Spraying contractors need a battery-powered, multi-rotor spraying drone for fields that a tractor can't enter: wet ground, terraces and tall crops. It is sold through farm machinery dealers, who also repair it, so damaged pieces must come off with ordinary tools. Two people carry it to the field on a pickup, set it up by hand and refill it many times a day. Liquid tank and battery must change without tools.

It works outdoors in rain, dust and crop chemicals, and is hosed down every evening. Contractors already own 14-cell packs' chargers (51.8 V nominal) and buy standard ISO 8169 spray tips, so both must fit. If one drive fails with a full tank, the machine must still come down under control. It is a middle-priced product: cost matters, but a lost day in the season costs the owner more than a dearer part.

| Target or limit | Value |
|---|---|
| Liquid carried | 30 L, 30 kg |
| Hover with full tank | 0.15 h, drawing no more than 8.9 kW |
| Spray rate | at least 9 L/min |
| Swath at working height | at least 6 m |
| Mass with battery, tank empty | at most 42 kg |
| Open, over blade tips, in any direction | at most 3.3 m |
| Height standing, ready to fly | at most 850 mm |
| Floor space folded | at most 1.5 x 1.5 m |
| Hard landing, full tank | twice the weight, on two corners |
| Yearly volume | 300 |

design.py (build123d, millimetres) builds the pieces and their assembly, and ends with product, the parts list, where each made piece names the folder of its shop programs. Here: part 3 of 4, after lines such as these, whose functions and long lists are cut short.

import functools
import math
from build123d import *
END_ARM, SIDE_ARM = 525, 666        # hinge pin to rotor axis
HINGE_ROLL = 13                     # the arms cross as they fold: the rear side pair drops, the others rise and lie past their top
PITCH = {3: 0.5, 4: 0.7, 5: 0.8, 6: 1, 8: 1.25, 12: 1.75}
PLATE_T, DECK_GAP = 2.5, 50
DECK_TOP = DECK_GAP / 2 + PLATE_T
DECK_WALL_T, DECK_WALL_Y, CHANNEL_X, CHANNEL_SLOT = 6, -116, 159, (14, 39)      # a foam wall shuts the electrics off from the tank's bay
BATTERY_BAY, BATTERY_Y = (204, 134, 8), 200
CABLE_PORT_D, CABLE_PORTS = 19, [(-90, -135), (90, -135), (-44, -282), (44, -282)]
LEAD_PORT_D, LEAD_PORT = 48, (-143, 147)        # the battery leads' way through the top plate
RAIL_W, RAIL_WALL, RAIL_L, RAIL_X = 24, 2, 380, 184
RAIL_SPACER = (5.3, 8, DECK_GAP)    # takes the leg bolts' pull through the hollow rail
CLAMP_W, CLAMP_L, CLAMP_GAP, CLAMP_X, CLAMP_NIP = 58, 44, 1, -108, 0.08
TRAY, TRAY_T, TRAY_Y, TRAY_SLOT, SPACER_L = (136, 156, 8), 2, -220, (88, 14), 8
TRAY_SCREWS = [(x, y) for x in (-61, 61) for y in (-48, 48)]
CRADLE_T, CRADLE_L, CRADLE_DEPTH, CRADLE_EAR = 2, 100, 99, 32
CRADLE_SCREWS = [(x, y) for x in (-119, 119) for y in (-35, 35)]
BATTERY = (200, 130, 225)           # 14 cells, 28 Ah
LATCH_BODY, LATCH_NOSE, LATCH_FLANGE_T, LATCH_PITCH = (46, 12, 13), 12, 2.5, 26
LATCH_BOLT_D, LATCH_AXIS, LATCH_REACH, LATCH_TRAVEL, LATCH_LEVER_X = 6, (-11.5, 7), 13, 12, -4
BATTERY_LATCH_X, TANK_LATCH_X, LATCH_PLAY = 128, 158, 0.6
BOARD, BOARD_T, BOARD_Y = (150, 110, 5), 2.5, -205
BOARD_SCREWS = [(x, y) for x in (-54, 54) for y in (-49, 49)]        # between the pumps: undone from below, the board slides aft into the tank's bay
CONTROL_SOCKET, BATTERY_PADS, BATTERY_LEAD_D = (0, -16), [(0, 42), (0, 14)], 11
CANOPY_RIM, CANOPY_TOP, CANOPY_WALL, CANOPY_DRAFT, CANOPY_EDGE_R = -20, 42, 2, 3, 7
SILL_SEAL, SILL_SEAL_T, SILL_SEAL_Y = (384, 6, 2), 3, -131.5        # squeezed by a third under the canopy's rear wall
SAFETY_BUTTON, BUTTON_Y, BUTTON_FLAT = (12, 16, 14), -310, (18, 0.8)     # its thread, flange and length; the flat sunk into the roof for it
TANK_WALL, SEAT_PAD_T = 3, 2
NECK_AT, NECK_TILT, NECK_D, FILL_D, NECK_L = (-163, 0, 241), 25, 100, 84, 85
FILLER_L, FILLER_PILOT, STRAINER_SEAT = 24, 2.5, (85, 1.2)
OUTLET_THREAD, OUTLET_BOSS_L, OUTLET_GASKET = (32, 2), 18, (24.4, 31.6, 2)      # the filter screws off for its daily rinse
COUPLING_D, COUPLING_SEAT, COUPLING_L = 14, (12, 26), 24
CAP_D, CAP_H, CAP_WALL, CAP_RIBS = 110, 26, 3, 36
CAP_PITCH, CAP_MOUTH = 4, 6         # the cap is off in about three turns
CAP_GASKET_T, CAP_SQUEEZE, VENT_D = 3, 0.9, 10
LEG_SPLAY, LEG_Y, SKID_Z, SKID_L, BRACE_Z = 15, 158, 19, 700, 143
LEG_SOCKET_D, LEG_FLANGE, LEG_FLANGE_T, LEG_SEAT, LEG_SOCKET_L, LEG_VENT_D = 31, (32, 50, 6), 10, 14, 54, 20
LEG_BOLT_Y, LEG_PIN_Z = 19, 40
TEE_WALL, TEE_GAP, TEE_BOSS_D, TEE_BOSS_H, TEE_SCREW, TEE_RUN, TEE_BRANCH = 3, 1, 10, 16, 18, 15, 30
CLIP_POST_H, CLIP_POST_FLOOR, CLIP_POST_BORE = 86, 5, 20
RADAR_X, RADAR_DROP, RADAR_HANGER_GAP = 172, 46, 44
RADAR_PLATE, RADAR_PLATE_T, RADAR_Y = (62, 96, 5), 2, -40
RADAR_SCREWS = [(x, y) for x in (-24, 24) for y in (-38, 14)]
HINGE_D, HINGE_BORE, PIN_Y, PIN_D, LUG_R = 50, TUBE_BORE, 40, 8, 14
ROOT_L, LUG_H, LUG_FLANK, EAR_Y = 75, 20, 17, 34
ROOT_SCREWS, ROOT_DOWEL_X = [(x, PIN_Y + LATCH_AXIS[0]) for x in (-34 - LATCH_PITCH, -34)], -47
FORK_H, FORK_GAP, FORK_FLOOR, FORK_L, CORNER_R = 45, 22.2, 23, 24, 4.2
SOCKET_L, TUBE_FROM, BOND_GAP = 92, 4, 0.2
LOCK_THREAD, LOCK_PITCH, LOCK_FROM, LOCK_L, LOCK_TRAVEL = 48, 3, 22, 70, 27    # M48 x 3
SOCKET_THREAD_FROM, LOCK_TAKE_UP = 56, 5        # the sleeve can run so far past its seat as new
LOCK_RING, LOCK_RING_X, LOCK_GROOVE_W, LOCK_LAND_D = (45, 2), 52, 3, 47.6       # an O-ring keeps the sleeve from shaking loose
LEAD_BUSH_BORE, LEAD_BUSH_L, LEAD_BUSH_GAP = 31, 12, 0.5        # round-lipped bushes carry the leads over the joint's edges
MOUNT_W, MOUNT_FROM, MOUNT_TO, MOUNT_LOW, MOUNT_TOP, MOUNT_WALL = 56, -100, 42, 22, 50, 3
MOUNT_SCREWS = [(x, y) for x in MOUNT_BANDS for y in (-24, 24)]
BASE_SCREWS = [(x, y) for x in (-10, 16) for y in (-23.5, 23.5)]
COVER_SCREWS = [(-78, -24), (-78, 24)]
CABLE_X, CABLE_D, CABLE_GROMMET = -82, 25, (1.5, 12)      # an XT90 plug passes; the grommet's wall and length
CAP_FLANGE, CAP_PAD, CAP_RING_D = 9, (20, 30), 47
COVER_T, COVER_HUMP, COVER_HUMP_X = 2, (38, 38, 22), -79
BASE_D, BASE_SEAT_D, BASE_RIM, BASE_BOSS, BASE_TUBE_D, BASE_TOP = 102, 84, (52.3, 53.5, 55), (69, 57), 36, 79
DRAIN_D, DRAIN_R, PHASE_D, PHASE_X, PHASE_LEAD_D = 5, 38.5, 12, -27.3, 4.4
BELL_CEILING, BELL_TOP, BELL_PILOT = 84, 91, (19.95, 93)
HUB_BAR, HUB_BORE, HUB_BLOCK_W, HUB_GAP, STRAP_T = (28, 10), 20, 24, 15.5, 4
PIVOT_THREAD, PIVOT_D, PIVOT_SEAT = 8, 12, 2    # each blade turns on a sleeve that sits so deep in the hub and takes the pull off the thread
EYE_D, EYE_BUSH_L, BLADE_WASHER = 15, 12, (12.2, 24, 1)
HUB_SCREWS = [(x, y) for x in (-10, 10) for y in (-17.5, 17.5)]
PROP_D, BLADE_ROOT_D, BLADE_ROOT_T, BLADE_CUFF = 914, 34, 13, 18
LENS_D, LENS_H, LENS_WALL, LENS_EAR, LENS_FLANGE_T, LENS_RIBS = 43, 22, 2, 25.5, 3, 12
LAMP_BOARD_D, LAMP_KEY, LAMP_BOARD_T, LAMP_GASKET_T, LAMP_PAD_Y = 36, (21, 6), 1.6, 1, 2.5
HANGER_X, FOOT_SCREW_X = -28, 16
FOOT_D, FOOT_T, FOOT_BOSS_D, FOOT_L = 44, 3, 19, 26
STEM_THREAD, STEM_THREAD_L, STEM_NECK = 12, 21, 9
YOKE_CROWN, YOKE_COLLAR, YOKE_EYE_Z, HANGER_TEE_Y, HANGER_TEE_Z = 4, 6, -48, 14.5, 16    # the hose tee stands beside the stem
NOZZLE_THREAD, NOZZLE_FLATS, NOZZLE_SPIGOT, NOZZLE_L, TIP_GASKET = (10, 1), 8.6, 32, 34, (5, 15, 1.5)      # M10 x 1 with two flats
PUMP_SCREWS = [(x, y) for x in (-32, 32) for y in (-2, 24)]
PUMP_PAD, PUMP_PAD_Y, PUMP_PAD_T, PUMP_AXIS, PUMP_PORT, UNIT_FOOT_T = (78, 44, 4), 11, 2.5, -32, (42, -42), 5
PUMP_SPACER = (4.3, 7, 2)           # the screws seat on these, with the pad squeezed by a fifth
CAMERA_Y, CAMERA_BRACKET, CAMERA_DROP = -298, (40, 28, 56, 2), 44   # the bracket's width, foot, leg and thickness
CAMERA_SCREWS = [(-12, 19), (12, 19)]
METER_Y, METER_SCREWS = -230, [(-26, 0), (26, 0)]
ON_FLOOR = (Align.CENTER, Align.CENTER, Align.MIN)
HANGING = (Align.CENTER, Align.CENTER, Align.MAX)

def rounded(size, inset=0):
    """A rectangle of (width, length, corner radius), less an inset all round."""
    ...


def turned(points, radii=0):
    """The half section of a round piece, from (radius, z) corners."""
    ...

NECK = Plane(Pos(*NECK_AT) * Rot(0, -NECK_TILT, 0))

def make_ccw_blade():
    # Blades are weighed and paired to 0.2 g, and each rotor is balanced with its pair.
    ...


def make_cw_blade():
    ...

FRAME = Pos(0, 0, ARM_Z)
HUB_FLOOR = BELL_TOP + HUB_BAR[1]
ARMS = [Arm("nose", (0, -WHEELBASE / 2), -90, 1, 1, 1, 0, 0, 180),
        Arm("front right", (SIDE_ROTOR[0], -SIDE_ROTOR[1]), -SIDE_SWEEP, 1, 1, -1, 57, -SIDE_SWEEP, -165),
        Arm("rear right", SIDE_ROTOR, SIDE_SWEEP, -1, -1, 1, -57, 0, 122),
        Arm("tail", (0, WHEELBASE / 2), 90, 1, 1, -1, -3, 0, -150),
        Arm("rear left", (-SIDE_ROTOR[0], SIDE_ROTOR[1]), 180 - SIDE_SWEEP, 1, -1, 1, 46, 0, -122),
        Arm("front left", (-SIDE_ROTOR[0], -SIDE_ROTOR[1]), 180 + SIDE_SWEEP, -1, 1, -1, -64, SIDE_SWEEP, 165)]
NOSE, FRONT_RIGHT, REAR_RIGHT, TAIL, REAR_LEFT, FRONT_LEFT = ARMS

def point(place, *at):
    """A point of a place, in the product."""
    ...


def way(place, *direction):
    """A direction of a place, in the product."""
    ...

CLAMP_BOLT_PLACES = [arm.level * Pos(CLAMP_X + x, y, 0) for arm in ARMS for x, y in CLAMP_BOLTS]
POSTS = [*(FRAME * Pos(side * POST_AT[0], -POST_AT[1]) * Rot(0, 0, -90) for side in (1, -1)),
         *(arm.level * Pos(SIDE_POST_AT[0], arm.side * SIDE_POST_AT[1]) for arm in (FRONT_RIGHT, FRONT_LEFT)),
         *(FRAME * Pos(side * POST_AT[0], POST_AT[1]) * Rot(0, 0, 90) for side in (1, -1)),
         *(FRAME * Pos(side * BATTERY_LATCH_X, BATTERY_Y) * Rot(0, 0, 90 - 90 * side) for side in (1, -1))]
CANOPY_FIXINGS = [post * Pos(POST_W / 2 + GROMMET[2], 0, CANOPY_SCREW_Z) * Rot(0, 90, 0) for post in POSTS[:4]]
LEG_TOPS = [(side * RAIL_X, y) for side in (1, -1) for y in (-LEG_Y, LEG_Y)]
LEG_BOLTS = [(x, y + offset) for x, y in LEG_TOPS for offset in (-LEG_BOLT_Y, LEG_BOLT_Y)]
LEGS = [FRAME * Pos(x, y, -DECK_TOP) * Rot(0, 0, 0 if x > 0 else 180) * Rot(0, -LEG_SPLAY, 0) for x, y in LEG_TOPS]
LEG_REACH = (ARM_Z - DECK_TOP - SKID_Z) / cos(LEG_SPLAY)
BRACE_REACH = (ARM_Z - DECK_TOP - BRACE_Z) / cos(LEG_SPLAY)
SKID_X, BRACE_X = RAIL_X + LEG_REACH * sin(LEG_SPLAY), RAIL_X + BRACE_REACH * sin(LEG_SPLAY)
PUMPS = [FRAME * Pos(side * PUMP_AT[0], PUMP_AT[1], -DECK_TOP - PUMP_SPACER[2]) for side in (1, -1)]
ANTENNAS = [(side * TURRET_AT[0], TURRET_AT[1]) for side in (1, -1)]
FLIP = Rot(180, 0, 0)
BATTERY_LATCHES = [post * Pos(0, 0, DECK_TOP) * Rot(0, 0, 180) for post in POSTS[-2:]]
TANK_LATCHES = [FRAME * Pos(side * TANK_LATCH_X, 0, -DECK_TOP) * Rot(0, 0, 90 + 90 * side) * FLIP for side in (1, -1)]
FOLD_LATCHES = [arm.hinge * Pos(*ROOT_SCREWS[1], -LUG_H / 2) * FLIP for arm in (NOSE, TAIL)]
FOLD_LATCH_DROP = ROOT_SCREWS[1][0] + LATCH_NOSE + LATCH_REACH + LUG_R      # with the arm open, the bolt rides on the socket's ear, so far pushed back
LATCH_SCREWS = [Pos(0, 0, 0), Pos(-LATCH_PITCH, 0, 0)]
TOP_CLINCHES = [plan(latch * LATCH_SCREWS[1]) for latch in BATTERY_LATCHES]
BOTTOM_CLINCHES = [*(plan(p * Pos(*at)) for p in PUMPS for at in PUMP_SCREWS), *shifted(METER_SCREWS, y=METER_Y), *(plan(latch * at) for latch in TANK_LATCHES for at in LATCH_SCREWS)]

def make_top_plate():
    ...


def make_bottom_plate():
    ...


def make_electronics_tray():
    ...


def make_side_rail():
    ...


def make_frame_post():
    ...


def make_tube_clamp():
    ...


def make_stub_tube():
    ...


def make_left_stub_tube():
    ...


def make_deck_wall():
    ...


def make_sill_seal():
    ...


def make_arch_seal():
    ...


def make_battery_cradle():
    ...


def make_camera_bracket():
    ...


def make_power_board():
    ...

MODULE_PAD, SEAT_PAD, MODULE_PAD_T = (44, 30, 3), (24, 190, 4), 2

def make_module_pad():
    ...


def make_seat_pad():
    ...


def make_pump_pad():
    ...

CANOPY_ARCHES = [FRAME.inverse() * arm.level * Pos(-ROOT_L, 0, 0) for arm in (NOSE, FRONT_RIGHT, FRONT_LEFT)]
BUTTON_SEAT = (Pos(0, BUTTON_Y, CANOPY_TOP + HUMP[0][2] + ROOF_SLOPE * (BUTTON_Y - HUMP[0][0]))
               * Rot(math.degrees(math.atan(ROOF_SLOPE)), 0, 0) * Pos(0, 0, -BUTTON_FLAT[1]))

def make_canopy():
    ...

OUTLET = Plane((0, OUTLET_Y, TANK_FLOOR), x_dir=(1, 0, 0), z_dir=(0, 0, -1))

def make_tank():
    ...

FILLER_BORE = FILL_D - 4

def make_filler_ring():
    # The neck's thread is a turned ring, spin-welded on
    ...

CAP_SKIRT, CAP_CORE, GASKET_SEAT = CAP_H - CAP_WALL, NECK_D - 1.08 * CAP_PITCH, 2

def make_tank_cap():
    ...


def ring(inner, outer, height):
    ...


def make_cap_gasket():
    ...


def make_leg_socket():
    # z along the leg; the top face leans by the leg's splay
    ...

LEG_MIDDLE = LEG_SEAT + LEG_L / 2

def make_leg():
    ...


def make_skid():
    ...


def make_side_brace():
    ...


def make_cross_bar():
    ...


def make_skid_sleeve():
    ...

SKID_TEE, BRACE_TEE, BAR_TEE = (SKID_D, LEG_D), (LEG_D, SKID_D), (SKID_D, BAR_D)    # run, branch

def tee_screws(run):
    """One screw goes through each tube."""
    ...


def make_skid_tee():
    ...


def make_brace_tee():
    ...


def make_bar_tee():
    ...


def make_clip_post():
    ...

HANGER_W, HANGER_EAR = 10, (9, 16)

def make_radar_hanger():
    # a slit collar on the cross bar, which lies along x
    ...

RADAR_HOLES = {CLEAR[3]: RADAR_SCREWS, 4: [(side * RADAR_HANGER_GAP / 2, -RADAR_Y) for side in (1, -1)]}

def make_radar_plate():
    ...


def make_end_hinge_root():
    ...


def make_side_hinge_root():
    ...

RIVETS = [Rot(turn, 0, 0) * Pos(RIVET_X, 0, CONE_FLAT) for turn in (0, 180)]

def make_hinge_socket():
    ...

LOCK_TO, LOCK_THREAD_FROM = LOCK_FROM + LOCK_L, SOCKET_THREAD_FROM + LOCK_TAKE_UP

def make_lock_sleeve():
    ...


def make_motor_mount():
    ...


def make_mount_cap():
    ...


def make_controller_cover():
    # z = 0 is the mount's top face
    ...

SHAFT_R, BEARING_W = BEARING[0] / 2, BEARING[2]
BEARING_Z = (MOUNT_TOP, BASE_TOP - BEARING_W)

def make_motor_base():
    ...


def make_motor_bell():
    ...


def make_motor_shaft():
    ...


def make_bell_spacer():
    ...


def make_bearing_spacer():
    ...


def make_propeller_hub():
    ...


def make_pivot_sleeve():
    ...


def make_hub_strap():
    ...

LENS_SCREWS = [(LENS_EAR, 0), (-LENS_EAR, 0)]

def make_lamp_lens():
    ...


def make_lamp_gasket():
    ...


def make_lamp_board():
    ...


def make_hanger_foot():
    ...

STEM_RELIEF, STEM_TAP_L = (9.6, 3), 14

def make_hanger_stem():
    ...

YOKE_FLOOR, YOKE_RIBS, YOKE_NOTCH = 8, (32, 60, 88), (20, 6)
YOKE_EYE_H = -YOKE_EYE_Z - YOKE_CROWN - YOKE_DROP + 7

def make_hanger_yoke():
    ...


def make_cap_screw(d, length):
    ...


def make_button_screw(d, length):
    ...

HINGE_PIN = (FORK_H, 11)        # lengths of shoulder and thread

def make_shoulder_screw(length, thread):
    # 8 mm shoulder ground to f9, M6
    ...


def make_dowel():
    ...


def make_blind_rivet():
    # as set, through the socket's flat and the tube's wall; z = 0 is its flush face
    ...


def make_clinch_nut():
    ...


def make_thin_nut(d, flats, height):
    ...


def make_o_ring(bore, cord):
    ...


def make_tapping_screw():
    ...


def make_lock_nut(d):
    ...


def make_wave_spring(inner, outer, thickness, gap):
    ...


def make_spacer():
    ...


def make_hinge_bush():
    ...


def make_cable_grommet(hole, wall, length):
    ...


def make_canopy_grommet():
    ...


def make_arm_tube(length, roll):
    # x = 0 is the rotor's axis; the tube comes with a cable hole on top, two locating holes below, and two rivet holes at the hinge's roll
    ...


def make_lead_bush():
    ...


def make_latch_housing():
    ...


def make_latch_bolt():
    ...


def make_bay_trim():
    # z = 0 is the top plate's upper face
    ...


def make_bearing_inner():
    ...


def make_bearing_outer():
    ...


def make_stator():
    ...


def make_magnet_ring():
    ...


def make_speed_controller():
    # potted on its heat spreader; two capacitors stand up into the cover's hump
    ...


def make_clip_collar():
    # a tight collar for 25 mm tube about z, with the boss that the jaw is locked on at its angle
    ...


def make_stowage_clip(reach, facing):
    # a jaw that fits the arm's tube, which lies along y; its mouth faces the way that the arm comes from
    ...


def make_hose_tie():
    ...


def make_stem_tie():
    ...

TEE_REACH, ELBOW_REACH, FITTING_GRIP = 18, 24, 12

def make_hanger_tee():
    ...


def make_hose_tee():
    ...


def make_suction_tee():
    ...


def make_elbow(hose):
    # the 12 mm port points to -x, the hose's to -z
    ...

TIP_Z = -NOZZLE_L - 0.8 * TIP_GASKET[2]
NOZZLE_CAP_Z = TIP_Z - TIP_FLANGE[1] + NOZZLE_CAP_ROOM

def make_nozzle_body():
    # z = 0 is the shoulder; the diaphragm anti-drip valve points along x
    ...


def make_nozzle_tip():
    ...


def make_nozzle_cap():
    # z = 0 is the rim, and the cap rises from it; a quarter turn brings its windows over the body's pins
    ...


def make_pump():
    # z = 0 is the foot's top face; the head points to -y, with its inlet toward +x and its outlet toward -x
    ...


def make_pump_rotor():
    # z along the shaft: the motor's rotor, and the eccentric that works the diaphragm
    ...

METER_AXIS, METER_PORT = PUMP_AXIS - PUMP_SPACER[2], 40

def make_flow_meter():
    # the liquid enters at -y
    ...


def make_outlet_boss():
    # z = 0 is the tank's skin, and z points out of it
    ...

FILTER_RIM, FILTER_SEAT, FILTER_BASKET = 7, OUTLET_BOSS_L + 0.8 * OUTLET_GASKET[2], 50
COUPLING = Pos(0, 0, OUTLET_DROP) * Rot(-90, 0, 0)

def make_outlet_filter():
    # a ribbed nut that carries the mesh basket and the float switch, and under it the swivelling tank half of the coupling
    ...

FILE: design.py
def make_hose_coupling():
    # z = 0 is its shoulder; the nose points to -z, and the hose is pushed in from +z
    nose = COUPLING_SEAT[0] - COUPLING_SEAT[1]
    with BuildPart() as plug:
        revolve(turned([(4.5, nose), (COUPLING_D / 2 - 0.6, nose), (COUPLING_D / 2, nose + 1), (COUPLING_D / 2, 0), (10, 0), (10, COUPLING_L - 3), (7.6, COUPLING_L - 3), (7.6, COUPLING_L),
                        (6, COUPLING_L), (6, COUPLING_L - FITTING_GRIP), (4.5, COUPLING_L - FITTING_GRIP)]), Axis.Z)
    return plug.part


STRAINER_FLANGE = 1


def make_inlet_strainer():
    rim = FILLER_BORE / 2 - 1
    with BuildPart() as basket:
        revolve(turned([(0, -60), (rim - 8, -60), (rim, 0), (rim + 3, 0), (rim + 3, STRAINER_FLANGE), (rim - 1, STRAINER_FLANGE), (rim - 9, -59), (0, -59)]), Axis.Z)
        with Locations((0, 0, -59.5)):
            with PolarLocations(20, 6):
                Cylinder(7, 2, mode=Mode.SUBTRACT)
    return basket.part


def make_cap_vent():
    with BuildPart() as vent:
        revolve(turned([(1.5, -8), (VENT_D / 2, -8), (VENT_D / 2, 0), (9, 0), (9, 3), (4.5, 4), (4.5, 12), (8, 12), (8, 18), (5, 20), (1.5, 20)]), Axis.Z)
    return vent.part


# ================================================================ bought: electrics
def module(length, width, height):
    """A cased unit with a plug strip on each short side."""
    with BuildPart() as unit:
        extrude(rounded((length, width, 4)), height)
        chamfer(unit.faces().sort_by(Axis.Z)[-1].edges(), 1)
        with Locations((length / 2, 0, height / 2), (-length / 2, 0, height / 2)):
            Box(3, width - 12, 5, mode=Mode.SUBTRACT)
    return unit.part


def make_satellite_antenna():
    with BuildPart() as antenna:
        revolve(turned([(0, -11), (3, -11), (3, 0), (9, 0), (9, 4), (5, 6), (5, 22), (13, 25), (12, 80), (0, 80)], [0] * 8 + [5, 0]), Axis.Z)
    return antenna.part


BATTERY_FLOOR = CRADLE_T + SEAT_PAD_T - DECK_TOP - CRADLE_DEPTH
BATTERY_SOCKET, PLUG_BODY, PLUG_DEPTH, CONTACT_D, CONTACT_Y = (-72, -36), (22, 40), 16, 12, 9.5
LEDGE_TOP = DECK_TOP + LATCH_AXIS[1] - LATCH_BOLT_D / 2 - LATCH_PLAY

def make_battery():
    width, length, height = BATTERY
    with BuildPart() as battery:
        extrude(rounded((width, length, 8)), height)
        chamfer(battery.faces().sort_by(Axis.Z)[0].edges(), 3)
        fillet(battery.faces().sort_by(Axis.Z)[-1].edges(), 5)
        with Locations((0, 0, LEDGE_TOP - BATTERY_FLOOR)):
            Box(width + 24, 50, 2.6, align=HANGING)       # ledges for the latches
        with BuildSketch(Plane.XZ):
            with Locations((0, height)):
                RectangleRounded(110, 44, 10)
                RectangleRounded(90, 28, 5, mode=Mode.SUBTRACT)
        extrude(amount=9, both=True)
        with Locations((*BATTERY_SOCKET, height)):
            Box(*PLUG_BODY, PLUG_DEPTH, align=HANGING, mode=Mode.SUBTRACT)
            with Locations((0, -CONTACT_Y), (0, CONTACT_Y)):
                Cylinder(CONTACT_D / 2 - 0.02, 2 * PLUG_DEPTH, align=HANGING, mode=Mode.SUBTRACT)
    return battery.part


def make_battery_plug():
    with BuildPart() as plug:
        Box(PLUG_BODY[0] - 0.2, PLUG_BODY[1] - 0.2, PLUG_DEPTH, align=HANGING)
        extrude(rounded((PLUG_BODY[0] + 6, PLUG_BODY[1] + 6, 4)), 18)
        with Locations((0, -CONTACT_Y, 15), (0, CONTACT_Y, 15)):
            Cylinder(CONTACT_D / 2, 3 * PLUG_DEPTH, align=HANGING, mode=Mode.SUBTRACT)
            with Locations(Pos(-CONTACT_D / 4, 0, -7) * Rot(0, -90, 0)):
                Cylinder(BATTERY_LEAD_D / 2 + 0.1, 14, align=ON_FLOOR, mode=Mode.SUBTRACT)       # the lead's way to the contact
    return plug.part


def make_plug_contact():
    with BuildPart() as contact:
        revolve(turned([(0, 15), (CONTACT_D / 2, 15), (CONTACT_D / 2, 2 - 2 * PLUG_DEPTH), (CONTACT_D / 2 - 1, 1 - 2 * PLUG_DEPTH), (0, 1 - 2 * PLUG_DEPTH)]), Axis.Z)
    return contact.part


def make_accessory_plug():
    with BuildPart() as plug:
        extrude(rounded((20, 14, 4)), -44)
    return plug.part


def make_camera():
    # z = 0 is its back; the lens and two lamps look along z
    with BuildPart() as camera:
        extrude(rounded((104, 32, 15)), 24)
        with Locations((0, 0, 24)):
            Cylinder(10, 6, align=ON_FLOOR)
        with Locations((-38, 0, 24), (38, 0, 24)):
            Cylinder(13, 5, align=ON_FLOOR)
            with Locations((0, 0, 2)):
                Cone(6, 10, 3, align=ON_FLOOR, mode=Mode.SUBTRACT)
        with Locations(*[(x, 0) for x, _ in CAMERA_SCREWS]):
            Cylinder(1.5, 8, align=ON_FLOOR, mode=Mode.SUBTRACT)
    return camera.part


def make_safety_button():
    # z = 0 is its seat on the canopy; the leads leave at the lower end
    thread_d, flange, length = SAFETY_BUTTON
    with BuildPart() as button:
        revolve(turned([(0, -length), (thread_d / 2, -length), (thread_d / 2, 0), (flange / 2, 0), (flange / 2, 2), (5, 2), (5, 1.2), (0, 1.2)]), Axis.Z)
    return button.part


def make_height_radar():
    with BuildPart() as radar:
        extrude(Pos(0, -12) * rounded((RADAR_PLATE[0] + 4, 72, 6)), -18)
        chamfer(radar.faces().sort_by(Axis.Z)[0].edges(), 3)
        with Locations(*RADAR_SCREWS):
            Cylinder(1.5, 8, align=HANGING, mode=Mode.SUBTRACT)
    return radar.part


# ================================================================ places of the copies
TANK_NECK, TANK_OUTLET = FRAME * NECK.location, FRAME * OUTLET.location
TANK_CAP = TANK_NECK * Pos(0, 0, CAP_GASKET_T - CAP_SQUEEZE)
COUPLING_AT = TANK_OUTLET * COUPLING * Pos(0, 0, COUPLING_SEAT[1])
BOARD_AT = FRAME * Pos(0, BOARD_Y, SPACER_L - DECK_GAP / 2)
TRAY_AT = FRAME * Pos(0, TRAY_Y, DECK_TOP + SPACER_L)
BATTERY_AT = FRAME * Pos(0, BATTERY_Y, BATTERY_FLOOR)
PLUG_AT = BATTERY_AT * Pos(*BATTERY_SOCKET, BATTERY[2])
CRADLE_AT, CAMERA_AT, METER_AT = (FRAME * Pos(0, y, -DECK_TOP) for y in (BATTERY_Y, CAMERA_Y, METER_Y))
SUCTION_TEE_AT = METER_AT * Pos(0, METER_PORT + ELBOW_REACH - FITTING_GRIP, METER_AXIS) * Rot(90, 0, 0)
PUMP_SHAFTS = [pump * Pos(0, 0, PUMP_AXIS) * Rot(90, 0, 0) for pump in PUMPS]
ELBOW_OUT = ELBOW_REACH - FITTING_GRIP + 2
INLETS, OUTLETS = ([pump * Pos(0, PUMP_PORT[1], PUMP_AXIS) * Rot(0, 0, turn) * Pos(PUMP_PORT[0] + ELBOW_OUT, 0, 0) for pump in PUMPS] for turn in (0, 180))
METER_INLET = METER_AT * Pos(0, -METER_PORT - ELBOW_OUT, METER_AXIS) * Rot(0, 0, -90)
# Each pump feeds three arms through two tees that hang in its hoses.
HOSE_TEES = [FRAME * Plane(at, x_dir=run, z_dir=branch).location for at, run, branch in (
    ((86, -282, -128), (1, 0, 0), (0, -1, 0)), ((170, -215, -115), (0, 1, 0), (-1, 0, 0)), ((-152, -282, -122), (0, 1, 0), (0, 0, 1)), ((-158, 225, -62), (0, 1, 0), (-1, 0, 0)))]
RADAR_AT = Pos(RADAR_X, RADAR_Y, BRACE_Z - RADAR_DROP - RADAR_PLATE_T)
RADAR_HANGERS = [Pos(RADAR_X + side * RADAR_HANGER_GAP / 2, 0, BRACE_Z) for side in (1, -1)]
SPARE_PLUG_AT = FRAME * Pos(-166, -200, -275)
# flight controller, positioning unit and receiver on the tray; power module and CAN hub between the plates
MODULES = [*(TRAY_AT * Pos(0, y, TRAY_T) for y in (48, -4, -52)), *(FRAME * Pos(side * 90, -283, -DECK_GAP / 2) for side in (-1, 1))]
SPACERS = [*(BOARD_AT * Pos(*at, -SPACER_L) for at in BOARD_SCREWS), *(TRAY_AT * Pos(*at, -SPACER_L) for at in TRAY_SCREWS)]
CLIP_POSTS = [FRAME * Pos(side * RAIL_X, LEG_Y + LEG_BOLT_Y, DECK_TOP) for side in (1, -1)]
PLAIN_LEG_BOLTS = [at for at in LEG_BOLTS if at[1] != LEG_Y + LEG_BOLT_Y]


def tee_place(at, branch, normal):
    branch, normal = Vector(*branch), Vector(*normal)
    return Plane(at, x_dir=branch.cross(normal), z_dir=normal).location


# A tee's z axis is square to its split; its two halves are one piece, turned about the branch.
TEES = {SKID_TEE: [tee_place(point(leg, 0, 0, -LEG_REACH), way(leg, 0, 0, 1), way(leg, 1, 0, 0)) for leg in LEGS],
        BRACE_TEE: [tee_place(point(leg, 0, 0, -BRACE_REACH), (0, -y / LEG_Y, 0), way(leg, 1, 0, 0)) for leg, (_, y) in zip(LEGS, LEG_TOPS)],
        BAR_TEE: [tee_place((side * BRACE_X, 0, BRACE_Z), (-side, 0, 0), (0, 0, 1)) for side in (1, -1)]}
TEE_BOLTS = [tee * Pos(*at) for size, tees in TEES.items() for tee in tees for at in tee_screws(size[0])]


def clip_place(carrier, arm):
    """Where a stowage clip's collar sits on the z axis of its carrier to meet the folded arm, and its jaw, turned square to the tube; how far it reaches, and the angle that the arm comes in at."""
    origin, along, start, tube = carrier.position, Vector(way(carrier, 0, 0, 1)), arm.folded.position, Vector(way(arm.folded, 1, 0, 0))
    square = along.cross(tube).normalized()
    reach = (start - origin).dot(square)
    height = (start - origin).cross(tube).dot(square) / along.cross(tube).length
    collar, jaw = (Plane(origin + along * height, x_dir=square * math.copysign(1, reach), z_dir=up).location for up in (along, along - tube * along.dot(tube)))
    outward, _, upward = way(jaw.inverse() * arm.folded, 0, -1, 0)
    return collar, jaw, (round(abs(reach), 1), round(math.degrees(math.atan2(upward, outward))))


LEG_CLIPS = [clip_place(LEGS[0], REAR_RIGHT), clip_place(LEGS[2], REAR_LEFT)]
POST_CLIPS = [clip_place(CLIP_POSTS[0], FRONT_RIGHT), clip_place(CLIP_POSTS[1], FRONT_LEFT)]
END_WASHER_T = 1.2

if __name__ == "__main__":
    cap_screw, button_screw, nut = make_cap_screw, make_button_screw, make_lock_nut
    post, clamp, rail, spacer = make_frame_post(), make_tube_clamp(), make_side_rail(), make_spacer()
    latch, latch_bolt, clinch_nut, dowel, arch_seal = make_latch_housing(), make_latch_bolt(), make_clinch_nut(), make_dowel(), make_arch_seal()
    module_pad, seat_pad, pump_pad, grommet, antenna = make_module_pad(), make_seat_pad(), make_pump_pad(), make_canopy_grommet(), make_satellite_antenna()
    pump, pump_rotor, elbow, suction_elbow, hose_tee, tie = make_pump(), make_pump_rotor(), make_elbow(8), make_elbow(12), make_hose_tee(), make_hose_tie()
    leg_socket, leg, skid, brace, foam = make_leg_socket(), make_leg(), make_skid(), make_side_brace(), make_skid_sleeve()
    skid_tee, brace_tee, bar_tee, clip_post, radar_hanger = make_skid_tee(), make_brace_tee(), make_bar_tee(), make_clip_post(), make_radar_hanger()
    clip_collar, leg_clip, post_clip = make_clip_collar(), make_stowage_clip(*LEG_CLIPS[0][2]), make_stowage_clip(*POST_CLIPS[0][2])
    stub, left_stub, rivet, lead_bush, lock_ring = make_stub_tube(), make_left_stub_tube(), make_blind_rivet(), make_lead_bush(), make_o_ring(*LOCK_RING)
    end_tube, side_tube, left_tube = make_arm_tube(END_ARM, HINGE_ROLL), make_arm_tube(SIDE_ARM, HINGE_ROLL), make_arm_tube(SIDE_ARM, -HINGE_ROLL)
    end_root, side_root, socket, sleeve, bush = make_end_hinge_root(), make_side_hinge_root(), make_hinge_socket(), make_lock_sleeve(), make_hinge_bush()
    mount, mount_cap, cover, controller = make_motor_mount(), make_mount_cap(), make_controller_cover(), make_speed_controller()
    base, stator, magnet_ring, bell, shaft, bell_spacer = make_motor_base(), make_stator(), make_magnet_ring(), make_motor_bell(), make_motor_shaft(), make_bell_spacer()
    inner_ring, outer_ring, bearing_spacer, end_washer = make_bearing_inner(), make_bearing_outer(), make_bearing_spacer(), ring(5.3, 15, END_WASHER_T)
    hub, strap, ccw_blade, cw_blade = make_propeller_hub(), make_hub_strap(), make_ccw_blade(), make_cw_blade()
    pivot_sleeve, eye_bush, blade_washer = make_pivot_sleeve(), ring(PIVOT_D + 0.02, EYE_D + 0.08, EYE_BUSH_L), ring(*BLADE_WASHER)
    wave_washer = make_wave_spring(PIVOT_D + 0.4, BLADE_WASHER[1], 0.6, HUB_GAP - BLADE_WASHER[2] - BLADE_ROOT_T)
    lens, lamp_gasket, lamp_board = make_lamp_lens(), make_lamp_gasket(), make_lamp_board()
    foot, stem, yoke, nozzle, nozzle_tip, nozzle_cap = make_hanger_foot(), make_hanger_stem(), make_hanger_yoke(), make_nozzle_body(), make_nozzle_tip(), make_nozzle_cap()
    tapping_screw, hanger_tee, stem_tie = make_tapping_screw(), make_hanger_tee(), make_stem_tie()
    stem_nut, nozzle_nut = make_thin_nut(STEM_THREAD, 18, 6), make_thin_nut(NOZZLE_THREAD[0], 13, 4)
    plug_contact, rail_spacer, pump_spacer, tip_gasket = make_plug_contact(), ring(*RAIL_SPACER), ring(*PUMP_SPACER), ring(*TIP_GASKET)
    cable_grommet, phase_grommet = make_cable_grommet(CABLE_PORT_D, 2, PLATE_T), make_cable_grommet(PHASE_D, 1.2, BASE_BOSS[1] - MOUNT_TOP)
    arm_grommet = make_cable_grommet(CABLE_D, *CABLE_GROMMET)
    blade_mid, lens_z = Pos(0, 0, BLADE_WASHER[2] + BLADE_ROOT_T / 2), LAMP_GASKET_T - 0.15
    deck_latches = BATTERY_LATCHES + TANK_LATCHES
    bolt_places = deck_latches + [place * Pos(-FOLD_LATCH_DROP, 0, 0) for place in FOLD_LATCHES]

    assembly = Compound(children=[
        FRAME * Pos(0, 0, -DECK_TOP) * make_bottom_plate(),  # Bottom plate
        FRAME * Pos(0, 0, DECK_GAP / 2) * make_top_plate(),  # Top plate
        *[FRAME * Pos(side * RAIL_X, 0, 0) * rail for side in (1, -1)],  # Side rail
        *[FRAME * Pos(*at, -DECK_GAP / 2) * rail_spacer for at in LEG_BOLTS],  # Rail spacer
        *[place * post for place in POSTS],  # Frame post
        *[place * FLIP * Pos(0, 0, DECK_TOP) * button_screw(4, 8) for place in POSTS[:-2]],  # Post screw
        *[place * FLIP * Pos(0, 0, DECK_TOP + CRADLE_T) * button_screw(4, 10) for place in POSTS[-2:]],  # Latch post screw
        *[place * Pos(0, 0, DECK_TOP) * button_screw(4, 8) for place in POSTS[:-2]],  # Post screw
        *[arm.level * Pos(CLAMP_X, 0, 0) * Rot(turn, 0, 0) * clamp for arm in ARMS for turn in (180, 0)],  # Tube clamp
        *[place * Pos(0, 0, DECK_TOP) * cap_screw(5, 65) for place in CLAMP_BOLT_PLACES],  # Clamp bolt
        *[place * FLIP * Pos(0, 0, DECK_TOP) * nut(5) for place in CLAMP_BOLT_PLACES],  # Clamp nut
        *[arm.level * stub for arm in ARMS if arm.roll > 0],  # Stub tube
        *[arm.level * left_stub for arm in ARMS if arm.roll < 0],  # Left stub tube
        *[arm.level * Pos(CLAMP_X, 0, -DECK_GAP / 2) * dowel for arm in ARMS],  # Clamp dowel
        *[FRAME * Pos(*at, -DECK_GAP / 2) * clinch_nut for at in BOTTOM_CLINCHES],  # Clinch nut
        *[FRAME * Pos(*at, DECK_GAP / 2) * FLIP * clinch_nut for at in TOP_CLINCHES],  # Clinch nut
        FRAME * Pos(0, DECK_WALL_Y + DECK_WALL_T / 2, 0) * Rot(90, 0, 0) * make_deck_wall(),  # Deck wall
        FRAME * Pos(0, 0, DECK_TOP) * make_bay_trim(),  # Bay trim
        *[FRAME * Pos(*at, -DECK_GAP / 2) * cable_grommet for at in CABLE_PORTS],  # Cable grommet
        FRAME * Pos(*LEAD_PORT, DECK_TOP) * make_cable_grommet(LEAD_PORT_D, 2, PLATE_T),  # Lead grommet

        BOARD_AT * make_power_board(),  # Power board
        TRAY_AT * make_electronics_tray(),  # Electronics tray
        *[place * spacer for place in SPACERS],  # Spacer
        *[place * FLIP * Pos(0, 0, PLATE_T) * button_screw(3, 6) for place in SPACERS],  # Spacer screw
        *[BOARD_AT * Pos(*at, BOARD_T) * button_screw(3, 6) for at in BOARD_SCREWS],  # Spacer screw
        *[TRAY_AT * Pos(*at, TRAY_T) * button_screw(3, 6) for at in TRAY_SCREWS],  # Spacer screw
        *[place * module_pad for place in MODULES],  # Module pad
        MODULES[0] * Pos(0, 0, MODULE_PAD_T) * module(72, 48, 16),  # Flight controller
        MODULES[1] * Pos(0, 0, MODULE_PAD_T) * module(60, 42, 16),  # Positioning unit
        MODULES[2] * Pos(0, 0, MODULE_PAD_T) * module(52, 38, 13),  # Radio receiver
        MODULES[3] * Pos(0, 0, MODULE_PAD_T) * module(53, 34, 15),  # Power module
        MODULES[4] * Pos(0, 0, MODULE_PAD_T) * module(56, 36, 14),  # CAN hub
        *[FRAME * Pos(*at, DECK_TOP) * antenna for at in ANTENNAS],  # Satellite antenna
        *[FRAME * Pos(*at, DECK_GAP / 2) * FLIP * nut(6) for at in ANTENNAS],  # Antenna nut
        FRAME * BUTTON_SEAT * make_safety_button(),  # Safety button
        FRAME * BUTTON_SEAT * Pos(0, 0, -CANOPY_WALL) * FLIP * make_thin_nut(SAFETY_BUTTON[0], 14, 3),  # Button nut
        FRAME * make_canopy(),  # Canopy
        FRAME * Pos(0, SILL_SEAL_Y, DECK_TOP) * make_sill_seal(),  # Sill seal
        *[FRAME * place * Rot(0, -90, 0) * Pos(0, 0, 0.4) * arch_seal for place in CANOPY_ARCHES],  # Arch seal
        *[place * grommet for place in CANOPY_FIXINGS],  # Canopy grommet
        *[place * Pos(0, 0, 1.2) * button_screw(3, 16) for place in CANOPY_FIXINGS],  # Canopy screw

        CRADLE_AT * make_battery_cradle(),  # Battery cradle
        *[CRADLE_AT * Pos(*at, PLATE_T) * button_screw(4, 12) for at in CRADLE_SCREWS],  # Bracket screw
        *[CRADLE_AT * Pos(*at, -CRADLE_T) * FLIP * nut(4) for at in CRADLE_SCREWS],  # Bracket nut
        BATTERY_AT * make_battery(),  # Battery
        PLUG_AT * make_battery_plug(),  # Battery plug
        *[PLUG_AT * Pos(0, side * CONTACT_Y) * plug_contact for side in (-1, 1)],  # Plug contact
        *[place * latch for place in deck_latches + FOLD_LATCHES],  # Latch housing
        *[place * latch_bolt for place in bolt_places],  # Latch bolt
        *[place * Pos(0, 0, LATCH_FLANGE_T) * button_screw(4, 10) for place in BATTERY_LATCHES],  # Latch post screw
        *[place * at * Pos(0, 0, LATCH_FLANGE_T) * button_screw(4, 8) for place in deck_latches for at in LATCH_SCREWS[place in BATTERY_LATCHES:]],  # Latch screw
        SPARE_PLUG_AT * make_accessory_plug(),  # Accessory plug

        CAMERA_AT * make_camera_bracket(),  # Camera bracket
        *[CAMERA_AT * Pos(*at, PLATE_T) * button_screw(4, 12) for at in CAMERA_SCREWS],  # Bracket screw
        *[CAMERA_AT * Pos(*at, -CAMERA_BRACKET[3]) * FLIP * nut(4) for at in CAMERA_SCREWS],  # Bracket nut
        CAMERA_AT * Pos(0, 0, -CAMERA_DROP) * Rot(90, 0, 0) * make_camera(),  # Camera
        *[CAMERA_AT * Pos(x, CAMERA_BRACKET[3], -CAMERA_DROP) * Rot(-90, 0, 0) * button_screw(3, 8) for x, _ in CAMERA_SCREWS],  # Sensor screw

        *[FRAME * Pos(side * RAIL_X, 0, DECK_TOP) * seat_pad for side in (1, -1)],  # Seat pad
        *[BATTERY_AT * Pos(0, side * (CRADLE_L - SEAT_PAD[0]) / 2, -SEAT_PAD_T) * Rot(0, 0, 90) * seat_pad for side in (1, -1)],  # Seat pad
        FRAME * make_tank(),  # Tank
        TANK_NECK * make_filler_ring(),  # Filler ring
        TANK_NECK * Pos(0, 0, -STRAINER_SEAT[1]) * make_inlet_strainer(),  # Inlet strainer
        TANK_CAP * make_tank_cap(),  # Tank cap
        TANK_CAP * Pos(0, 0, -CAP_GASKET_T) * make_cap_gasket(),  # Cap gasket
        TANK_CAP * Pos(0, 0, CAP_WALL) * make_cap_vent(),  # Cap vent
        TANK_CAP * FLIP * make_thin_nut(VENT_D, 15, 4),  # Vent nut
        TANK_OUTLET * make_outlet_boss(),  # Outlet boss
        TANK_OUTLET * Pos(0, 0, OUTLET_BOSS_L - 0.1 * OUTLET_GASKET[2]) * ring(*OUTLET_GASKET),  # Outlet gasket
        TANK_OUTLET * make_outlet_filter(),  # Outlet filter
        COUPLING_AT * make_hose_coupling(),  # Hose coupling
        METER_AT * make_flow_meter(),  # Flow meter
        *[METER_AT * Pos(*at, -UNIT_FOOT_T) * FLIP * button_screw(4, 10) for at in METER_SCREWS],  # Meter screw
        SUCTION_TEE_AT * make_suction_tee(),  # Suction tee
        *[place * Pos(0, PUMP_PAD_Y, (PUMP_SPACER[2] - PUMP_PAD_T) / 2) * pump_pad for place in PUMPS],  # Pump pad
        *[place * Pos(*at) * pump_spacer for place in PUMPS for at in PUMP_SCREWS],  # Pump spacer
        *[place * pump for place in PUMPS],  # Pump
        *[place * pump_rotor for place in PUMP_SHAFTS],  # Pump rotor
        *[place * Pos(*at, -UNIT_FOOT_T) * FLIP * button_screw(4, 12) for place in PUMPS for at in PUMP_SCREWS],  # Pump screw
        *[place * elbow for place in OUTLETS],  # Pump elbow
        *[place * suction_elbow for place in [*INLETS, METER_INLET]],  # Suction elbow

        *[place * leg_socket for place in LEGS],  # Leg socket
        *[FRAME * Pos(*at, DECK_TOP) * cap_screw(5, 65) for at in PLAIN_LEG_BOLTS],  # Leg bolt
        *[place * clip_post for place in CLIP_POSTS],  # Clip post
        *[place * Pos(0, 0, CLIP_POST_FLOOR) * cap_screw(5, 70) for place in CLIP_POSTS],  # Clip post bolt
        *[place * Pos(0, 0, -LEG_MIDDLE) * leg for place in LEGS],  # Leg
        *[place * Pos(0, 0, -LEG_PIN_Z) * Rot(90, 0, 0) * Pos(0, 0, LEG_SOCKET_D / 2) * cap_screw(4, 40) for place in LEGS],  # Leg screw
        *[place * Pos(0, 0, -LEG_PIN_Z) * Rot(-90, 0, 0) * Pos(0, 0, LEG_SOCKET_D / 2) * nut(4) for place in LEGS],  # Leg nut
        *[place * clip_collar for place, _, _ in LEG_CLIPS],  # Leg clip collar
        *[place * leg_clip for _, place, _ in LEG_CLIPS],  # Leg clip
        *[place * clip_collar for place, _, _ in POST_CLIPS],  # Post clip collar
        *[place * post_clip for _, place, _ in POST_CLIPS],  # Post clip
        *[Pos(side * SKID_X, 0, SKID_Z) * Rot(0, 0, 90 - 90 * side) * Rot(90, 0, 0) * skid for side in (1, -1)],  # Skid
        *[Pos(side * SKID_X, end * SKID_L / 2, SKID_Z) * Rot(90 * end, 0, 0) * foam for side in (1, -1) for end in (-1, 1)],  # Skid sleeve
        *[Pos(side * BRACE_X, 0, BRACE_Z) * Rot(0, 0, 90 - 90 * side) * Rot(90, 0, 0) * brace for side in (1, -1)],  # Side brace
        Pos(0, 0, BRACE_Z) * Rot(0, 90, 0) * make_cross_bar(),  # Cross bar
        *[place * Rot(0, turn, 0) * skid_tee for place in TEES[SKID_TEE] for turn in (180, 0)],  # Skid tee
        *[place * Rot(0, turn, 0) * brace_tee for place in TEES[BRACE_TEE] for turn in (180, 0)],  # Brace tee
        *[place * Rot(0, turn, 0) * bar_tee for place in TEES[BAR_TEE] for turn in (180, 0)],  # Bar tee
        *[place * Pos(0, 0, TEE_BOSS_H) * cap_screw(4, 40) for place in TEE_BOLTS],  # Tee screw
        *[place * FLIP * Pos(0, 0, TEE_BOSS_H) * nut(4) for place in TEE_BOLTS],  # Tee nut
        *[place * radar_hanger for place in RADAR_HANGERS],  # Radar hanger
        *[place * Pos(0, 0, HANGER_EAR[1] - 1) * Rot(90, 0, 0) * Pos(0, 0, HANGER_EAR[0] / 2) * button_screw(3, 16) for place in RADAR_HANGERS],  # Collar screw
        *[place * Pos(0, 0, HANGER_EAR[1] - 1) * Rot(-90, 0, 0) * Pos(0, 0, HANGER_EAR[0] / 2) * nut(3) for place in RADAR_HANGERS],  # Collar nut
        RADAR_AT * make_radar_plate(),  # Radar plate
        *[RADAR_AT * Pos(*at) * FLIP * tapping_screw for at in RADAR_HOLES[4]],  # Radar plate screw
        RADAR_AT * make_height_radar(),  # Height radar
        *[RADAR_AT * Pos(*at, RADAR_PLATE_T) * button_screw(3, 8) for at in RADAR_SCREWS],  # Sensor screw

        *[arm.hinge * end_root for arm in ARMS if arm.end],  # End hinge root
        *[arm.hinge * side_root for arm in ARMS if not arm.end],  # Side hinge root
        *[arm.upright * Pos(x, arm.side * y, LUG_H / 2) * cap_screw(4, 30) for arm in ARMS for x, y in ROOT_SCREWS],  # Root screw
        *[arm.upright * Pos(x, arm.side * y, -LUG_H / 2 - arm.end * LATCH_FLANGE_T) * FLIP * nut(4) for arm in ARMS for x, y in ROOT_SCREWS],  # Root nut
        *[arm.hinge * Pos(ROOT_DOWEL_X, -HINGE_D / 2, 0) * Rot(-90, 0, 0) * dowel for arm in ARMS],  # Root dowel
        *[arm.hinge * Rot(0, turn, 0) * Pos(LEAD_BUSH_GAP, 0, 0) * lead_bush for arm in ARMS for turn in (180, 0)],  # Lead bush
        *[arm.pin * Rot(turn, 0, 0) * Pos(0, 0, LUG_H / 2) * bush for arm in ARMS for turn in (0, 180)],  # Hinge bush
        *[arm.hinge * socket for arm in ARMS],  # Hinge socket
        *[arm.pin * Pos(0, 0, FORK_H / 2) * make_shoulder_screw(*HINGE_PIN) for arm in ARMS],  # Hinge pin
        *[arm.pin * FLIP * Pos(0, 0, FORK_H / 2) * nut(6) for arm in ARMS],  # Hinge nut
        *[arm.hinge * Pos(LOCK_RING_X, 0, 0) * Rot(0, 90, 0) * lock_ring for arm in ARMS],  # Sleeve ring
        *[arm.hinge * sleeve for arm in ARMS],  # Lock sleeve
        *[arm.motor * end_tube for arm in ARMS if arm.end],  # End arm tube
        *[arm.motor * side_tube for arm in ARMS if not arm.end and arm.roll > 0],  # Side arm tube
        *[arm.motor * left_tube for arm in ARMS if arm.roll < 0],  # Left side arm tube
        *[arm.hinge * at * rivet for arm in ARMS for at in RIVETS],  # Tube rivet
        *[arm.motor * Pos(x, 0, 0) * Rot(0, 90, 0) * Rot(0, 0, -90) * tie for arm in ARMS for x in arm.ties],  # Hose tie

        *[arm.motor * mount for arm in ARMS],  # Motor mount
        *[arm.motor * mount_cap for arm in ARMS],  # Mount cap
        *[arm.motor * Pos(CABLE_X, 0, MOUNT_LOW + MOUNT_WALL) * arm_grommet for arm in ARMS],  # Arm grommet

        *[arm.motor * Pos(*at, -CAP_FLANGE) * FLIP * cap_screw(4, 20) for arm in ARMS for at in MOUNT_SCREWS],  # Mount screw
        *[arm.motor * Pos(0, 0, MOUNT_LOW + MOUNT_WALL) * controller for arm in ARMS],  # Speed controller
        *[arm.motor * Pos(0, 0, MOUNT_TOP) * cover for arm in ARMS],  # Controller cover
        *[arm.motor * Pos(*at, MOUNT_TOP + COVER_T) * button_screw(3, 8) for arm in ARMS for at in COVER_SCREWS],  # Cover screw
        *[arm.motor * base for arm in ARMS],  # Motor base
        *[arm.motor * Pos(*at, MOUNT_LOW) * FLIP * cap_screw(4, 35) for arm in ARMS for at in BASE_SCREWS],  # Base screw
        *[arm.motor * Pos(PHASE_X, 0, BASE_BOSS[1]) * phase_grommet for arm in ARMS],  # Phase grommet
        *[arm.motor * stator for arm in ARMS],  # Motor stator
        *[arm.motor * Pos(0, 0, z) * outer_ring for arm in ARMS for z in BEARING_Z],  # Bearing outer ring
        *[arm.rotor * Pos(0, 0, z) * inner_ring for arm in ARMS for z in BEARING_Z],  # Bearing inner ring
        *[arm.rotor * magnet_ring for arm in ARMS],  # Motor rotor
        *[arm.rotor * bell for arm in ARMS],  # Motor bell
        *[arm.rotor * shaft for arm in ARMS],  # Motor shaft
        *[arm.rotor * Pos(0, 0, BASE_TOP) * bell_spacer for arm in ARMS],  # Bell spacer
        *[arm.rotor * Pos(0, 0, BEARING_Z[0] + BEARING_W) * bearing_spacer for arm in ARMS],  # Bearing spacer
        *[arm.rotor * Pos(0, 0, BEARING_Z[0] - END_WASHER_T) * end_washer for arm in ARMS],  # Shaft washer
        *[arm.rotor * Pos(0, 0, BEARING_Z[0] - END_WASHER_T) * FLIP * button_screw(5, 10) for arm in ARMS],  # Shaft screw, thread lock
        *[arm.rotor * Pos(0, 0, BELL_TOP) * hub for arm in ARMS],  # Propeller hub
        *[arm.rotor * Pos(*at, HUB_FLOOR) * cap_screw(4, 16) for arm in ARMS for at in HUB_SCREWS],  # Hub screw, thread lock
        *[arm.rotor * Pos(0, 0, HUB_FLOOR + HUB_GAP) * strap for arm in ARMS],  # Hub strap
        *[place * Pos(0, 0, -PIVOT_SEAT) * pivot_sleeve for arm in ARMS for place in arm.blades],  # Pivot sleeve
        *[place * blade_washer for arm in ARMS for place in arm.blades],  # Blade washer
        *[place * blade_mid * Pos(0, 0, -EYE_BUSH_L / 2) * eye_bush for arm in ARMS for place in arm.blades],  # Blade bush
        *[place * blade_mid * ccw_blade for arm in ARMS if arm.spin > 0 for place in arm.blades],  # CCW propeller blade
        *[place * blade_mid * cw_blade for arm in ARMS if arm.spin < 0 for place in arm.blades],  # CW propeller blade
        *[place * Pos(0, 0, BLADE_WASHER[2] + BLADE_ROOT_T) * wave_washer for arm in ARMS for place in arm.blades],  # Wave washer
        *[place * Pos(0, 0, HUB_GAP + STRAP_T) * button_screw(PIVOT_THREAD, 30) for arm in ARMS for place in arm.blades],  # Pivot bolt, thread lock

        *[arm.lamp * lamp_gasket for arm in ARMS],  # Lamp gasket
        *[arm.lamp * Pos(0, 0, lens_z) * lamp_board for arm in ARMS],  # Lamp board
        *[arm.lamp * Pos(0, 0, lens_z) * lens for arm in ARMS],  # Lamp lens
        *[arm.lamp * Pos(*at, lens_z + LENS_FLANGE_T) * button_screw(3, 10) for arm in ARMS for at in LENS_SCREWS],  # Lens screw

        *[arm.hanger * foot for arm in ARMS],  # Hanger foot
        *[arm.hanger * Pos(side * FOOT_SCREW_X, 0, -FOOT_T) * FLIP * button_screw(4, 16) for arm in ARMS for side in (1, -1)],  # Foot screw
        *[arm.stem * stem for arm in ARMS],  # Hanger stem
        *[arm.hanger * Pos(0, 0, -FOOT_L) * FLIP * stem_nut for arm in ARMS],  # Stem nut
        *[arm.yoke * yoke for arm in ARMS],  # Hanger yoke
        *[arm.yoke * Pos(0, 0, -YOKE_FLOOR) * FLIP * cap_screw(5, 16) for arm in ARMS],  # Yoke screw
        *[place * nozzle for arm in ARMS for place in arm.nozzles],  # Nozzle body
        *[place * Pos(0, 0, YOKE_EYE_H) * nozzle_nut for arm in ARMS for place in arm.nozzles],  # Nozzle nut
        *[place * Pos(0, 0, TIP_Z - 0.1 * TIP_GASKET[2]) * tip_gasket for arm in ARMS for place in arm.nozzles],  # Tip gasket
        *[place * Pos(0, 0, TIP_Z) * nozzle_tip for arm in ARMS for place in arm.nozzles],  # Nozzle tip
        *[place * Pos(0, 0, NOZZLE_CAP_Z) * FLIP * nozzle_cap for arm in ARMS for place in arm.nozzles],  # Nozzle cap
        *[arm.tee * hanger_tee for arm in ARMS],  # Hanger tee
        *[arm.tee * Pos(0, -HANGER_TEE_Y, 11) * stem_tie for arm in ARMS],  # Stem tie
        *[place * hose_tee for place in HOSE_TEES],  # Hose tee
    ])

    # ------------------------------------------------------------ pieces
    def made(name, material, finish, **more):
        return {name: {"folder": name.lower().replace(" ", "_"), "material": material, "finish": finish, **more}}

    def bought(name, what, finish=None, **more):
        return {name: {"bought": what, **({"finish": finish} if finish else {}), **more}}

    def thread(male, d, pitch, start, end):
        return {"male": male, "d": d, "pitch": pitch, "from": list(start), "to": list(end)}

    ALU, EXTRUDED, SHEET, NYLON, LAMINATE = "aluminium 6061-T6", "aluminium 6063-T6", "aluminium 5052-H32", "PA6-GF30", "phenolic laminate"
    BLACK, MATT, CARBON, TANK_WHITE = "#1c1c1e anodised", "#202022 plastic", "#2a2a2c plastic", "#ece5e9 plastic"
    PUMP = "brushless motor with diaphragm pump head 5 L/min at 0.7 MPa, 1 MPa at most, 44-61 V 120 W, with driver"
    NOZZLE = "spray nozzle set: body with anti-drip valve, strainer and 6 mm push-in inlet, quarter-turn slotted cap, seat gasket, ISO flat-fan tip 110-015"
    LATCH = "spring bolt 6 mm with side flange and rest position, stainless bolt, spring 6 to 12 N"
    LEG_CLIP, POST_CLIP = (f"stowage clip for 40 mm arm on 25 mm tube, with locking swivel, {size}, Shore 65 D" for size in ("short", "long"))
    PLUG = "anti-spark battery plug with 12 mm contacts, 300 A lasting, 600 A for 10 s"
    BUTTON = "sealed push button M12 x 1 with lamp, 5 V, normally open, stainless, with seal and nut"
    MOTOR = "frameless brushless outrunner motor 9616, 36 slots, 42 magnets, 100 rpm/V, 51.8 V, sensorless"
    pieces = {
        **made("Bottom plate", ALU, BLACK), **made("Top plate", ALU, BLACK), **made("Electronics tray", LAMINATE, CARBON),
        **made("Side rail", EXTRUDED, BLACK), **made("Frame post", ALU, BLACK), **made("Tube clamp", ALU, BLACK), **made("Stub tube", ALU, BLACK), **made("Left stub tube", ALU, BLACK),
        **made("Deck wall", "foam", "black foam"), **made("Sill seal", "foam", "black foam"), **made("Arch seal", "foam", "black foam"),
        **made("Battery cradle", SHEET, BLACK), **made("Camera bracket", SHEET, BLACK),
        **made("Power board", "FR4", "#141414 plastic"), **made("Lamp board", "FR4", "#f2efe2 plastic"),
        **made("Module pad", "foam", "black foam"), **made("Seat pad", "rubber EPDM", "black rubber"), **made("Pump pad", "rubber EPDM", "black rubber"),
        **made("Canopy", "ASA", "#ee3a20 plastic"),
        **made("Tank", "HDPE", TANK_WHITE), **made("Filler ring", "HDPE", TANK_WHITE, threads=[thread(True, NECK_D, CAP_PITCH, (0, 0, 0), (0, 0, 2 - FILLER_L))]),
        **made("Tank cap", "PP", "#2a86dc plastic", threads=[thread(False, NECK_D, CAP_PITCH, (0, 0, -GASKET_SEAT), (0, 0, CAP_MOUTH - CAP_SKIRT))]),
        **made("Cap gasket", "foam", "white foam"),
        **made("Leg socket", ALU, BLACK), **made("Leg", ALU, BLACK), **made("Skid", "aluminium 7075-T6", BLACK), **made("Side brace", ALU, BLACK), **made("Cross bar", ALU, BLACK),
        **made("Skid sleeve", "foam", "black foam"), **made("Skid tee", NYLON, MATT), **made("Brace tee", NYLON, MATT), **made("Bar tee", NYLON, MATT),
        **made("Clip post", ALU, BLACK), **made("Radar hanger", "PA12", MATT), **made("Radar plate", SHEET, "aluminium"),
        **made("End hinge root", ALU, BLACK), **made("Side hinge root", ALU, BLACK),
        **made("Hinge socket", ALU, BLACK, threads=[thread(True, LOCK_THREAD, LOCK_PITCH, (SOCKET_L, 0, 0), (SOCKET_THREAD_FROM, 0, 0))]),
        **made("Lock sleeve", ALU, BLACK, threads=[thread(False, LOCK_THREAD, LOCK_PITCH, (LOCK_THREAD_FROM, 0, 0), (LOCK_TO, 0, 0))]),
        **made("Motor mount", ALU, BLACK), **made("Mount cap", ALU, BLACK), **made("Controller cover", NYLON, MATT),
        **made("Motor base", ALU, BLACK), **made("Motor bell", ALU, BLACK), **made("Motor shaft", "stainless steel 303", "stainless steel"), **made("Bell spacer", ALU, "aluminium"),
        **made("Bearing spacer", ALU, "aluminium"), **made("Pivot sleeve", "stainless steel 303", "stainless steel"),
        **made("Propeller hub", ALU, BLACK), **made("Hub strap", ALU, BLACK),
        **made("CCW propeller blade", NYLON, "#2b2826 plastic"), **made("CW propeller blade", NYLON, "#2b2826 plastic"),
        **made("Lamp lens", "PC", "clear"), **made("Lamp gasket", "rubber EPDM", "black rubber"),
        **made("Hanger foot", ALU, BLACK, threads=[thread(False, STEM_THREAD, PITCH[STEM_THREAD], (0, 0, -FOOT_L), (0, 0, 0))]),
        **made("Hanger stem", ALU, BLACK, threads=[thread(True, STEM_THREAD, PITCH[STEM_THREAD], (0, 0, STEM_THREAD_L), (0, 0, STEM_RELIEF[1]))]),
        **made("Hanger yoke", NYLON, MATT),

        **bought("End arm tube", "roll-wrapped carbon fibre tube 40 x 37 x 563, drilled", CARBON, material="carbon fibre", grams=158),
        **bought("Side arm tube", "roll-wrapped carbon fibre tube 40 x 37 x 704, drilled for the right", CARBON, material="carbon fibre", grams=197),
        **bought("Left side arm tube", "roll-wrapped carbon fibre tube 40 x 37 x 704, drilled for the left", CARBON, material="carbon fibre", grams=197),
        **bought("Tube rivet", "countersunk blind rivet ISO 15984 4 x 8, stainless, set wet in the bond's epoxy", "stainless steel", material="stainless steel 304", grams=0.8, set=True),
        **bought("Lead bush", "round-lipped nylon cable bush 31 x 37 x 12", MATT, material="PA6", grams=4),
        **bought("Sleeve ring", "ORING 45x2", "black rubber", material="rubber EPDM"),
        **bought("Clamp dowel", "ISO2338 5x8", "stainless steel"), **bought("Root dowel", "ISO2338 5x8", "stainless steel"), **bought("Clinch nut", "CLINCH M4", "stainless steel"),
        **bought("Latch housing", LATCH, BLACK, material=ALU, grams=17), **bought("Latch bolt", LATCH, "stainless steel", material="stainless steel 304", grams=13),
        **bought("Bay trim", "rubber angle edge trim 7 x 7, cut to length", "black rubber", material="rubber EPDM", grams=30),
        **bought("Hinge bush", "flanged polymer plain bearing 8 x 10 x 9.5", "#55565a plastic", material="acetal (POM)", grams=0.6),
        **bought("Hinge pin", "shoulder screw ISO 7379 8 x 45 M6, stainless", "stainless steel", material="stainless steel 304", grams=25,
                 threads=[thread(True, 6, 1, (0, 0, -HINGE_PIN[0]), (0, 0, -sum(HINGE_PIN)))]),
        **bought("Blade bush", "sintered bronze plain bush 12 x 15 x 12", "bronze", material="sintered bronze", grams=5),
        **bought("Motor stator", MOTOR, "copper", material="electrical steel M270-35A", grams=470),
        **bought("Motor rotor", MOTOR, "#1c1c1e paint", material="steel", grams=172),
        **bought("Speed controller", "potted FOC speed controller 14S 120 A", "#303438 plastic", grams=130),
        **bought("Bearing outer ring", "BEARING 6001"), **bought("Bearing inner ring", "BEARING 6001"),
        **bought("Shaft washer", "washer ISO 7093 M5, stainless", "stainless steel", material="stainless steel 304", grams=1.5),
        **bought("Blade washer", "acetal thrust washer 12.2 x 24 x 1", MATT, material="acetal (POM)", grams=0.5),
        **bought("Wave washer", "single-wave spring washer 12.4 x 24 x 0.6, free height 2.2, 98 N at 1.5", "stainless steel", material="stainless spring steel 301", grams=1.6, flexible=True),
        **bought("Leg clip", LEG_CLIP, MATT, material="TPU", grams=26), **bought("Leg clip collar", LEG_CLIP, MATT, material="TPU", grams=9),
        **bought("Post clip", POST_CLIP, MATT, material="TPU", grams=30), **bought("Post clip collar", POST_CLIP, MATT, material="TPU", grams=9),
        **bought("Hose tie", "double-loop cable tie 7.6 mm", MATT, material="PA6", grams=2, flexible=True),
        **bought("Stem tie", "double-loop cable tie 3.6 mm", MATT, material="PA6", grams=0.5, flexible=True),
        **bought("Nozzle body", NOZZLE, MATT, material="acetal (POM)", grams=22, threads=[thread(True, *NOZZLE_THREAD, (0, 0, NOZZLE_SPIGOT), (0, 0, NOZZLE_SPIGOT - 12))]),
        **bought("Nozzle tip", NOZZLE, "#12a878 plastic", material="acetal (POM)", grams=1), **bought("Nozzle cap", NOZZLE, "#12a878 plastic", material="acetal (POM)", grams=5),
        **bought("Nozzle nut", "thin nylon nut M10 x 1", MATT, material="PA6", grams=0.4, threads=[thread(False, *NOZZLE_THREAD, (0, 0, 0), (0, 0, 4))]),
        **bought("Hanger tee", "push-in reducing tee 6-8-6 mm", MATT, material="acetal (POM)", grams=7),
        **bought("Hose tee", "push-in tee 8 mm", MATT, material="acetal (POM)", grams=8),
        **bought("Suction tee", "push-in tee 12 mm", MATT, material="acetal (POM)", grams=16),
        **bought("Suction elbow", "push-in elbow 12 mm", MATT, material="acetal (POM)", grams=15),
        **bought("Tip gasket", NOZZLE, "black rubber", material="rubber FKM", grams=0.4),
        **bought("Rail spacer", "round spacer 5.3 x 8 x 50, aluminium", "aluminium", material=ALU, grams=4),
        **bought("Pump spacer", "round spacer 4.3 x 7 x 2, aluminium", "aluminium", material=ALU, grams=0.1),
        **bought("Pump elbow", "push-in elbow 12 to 8 mm", MATT, material="acetal (POM)", grams=13),
        **bought("Pump", PUMP, MATT, grams=290),
        **bought("Pump rotor", PUMP, "steel", grams=100),
        **bought("Flow meter", "turbine flow meter 0.5-12 L/min, 5 V", MATT, grams=55),
        **bought("Outlet boss", "spin-weld tank fitting M32 x 2", TANK_WHITE, material="HDPE", grams=8, threads=[thread(True, *OUTLET_THREAD, (0, 0, OUTLET_BOSS_L), (0, 0, 4))]),
        **bought("Outlet gasket", "flat gasket 24 x 32 x 2", "black rubber", material="rubber FKM", grams=1),
        **bought("Outlet filter", "screw-on tank outlet with 50 mesh filter, self-closing quick coupling, and empty-tank switch on a 2-pin plug", MATT, material="PP", grams=45,
                 threads=[thread(False, *OUTLET_THREAD, (0, 0, FILTER_RIM), (0, 0, FILTER_SEAT))]),
        **bought("Hose coupling", "self-closing quick coupling plug, 12 mm push-in", MATT, material="PP", grams=12),
        **bought("Inlet strainer", "filler strainer basket 78 mm", "#f2f2f0 plastic", material="PP", grams=20),
        **bought("Cap vent", "tank breather valve M10", "#f2efea plastic", material="PP", grams=4, threads=[thread(True, VENT_D, 1, (0, 0, 0), (0, 0, -8))]),
        **bought("Vent nut", "thin nylon nut M10 x 1", "#f2efea plastic", material="PA6", grams=0.5, threads=[thread(False, VENT_D, 1, (0, 0, 0), (0, 0, 4))]),
        **bought("Battery", "lithium polymer battery 14S 51.8 V 28 Ah 1450 Wh in a hard case, with protection, balancer and thermistor", "#34363a plastic", grams=8500),
        **bought("Battery plug", PLUG, "#e8a020 plastic", material="PA6", grams=28), **bought("Plug contact", PLUG, "brass", material="copper", grams=36),
        **bought("Accessory plug", "XT60 lead plug with boot, for a spreader", MATT, grams=14),
        **bought("Flight controller", "agricultural flight controller with inertial sensors and barometer, and a separate output processor with safety-button input, 5 V 5 W", "#3a3d42 paint", grams=87),
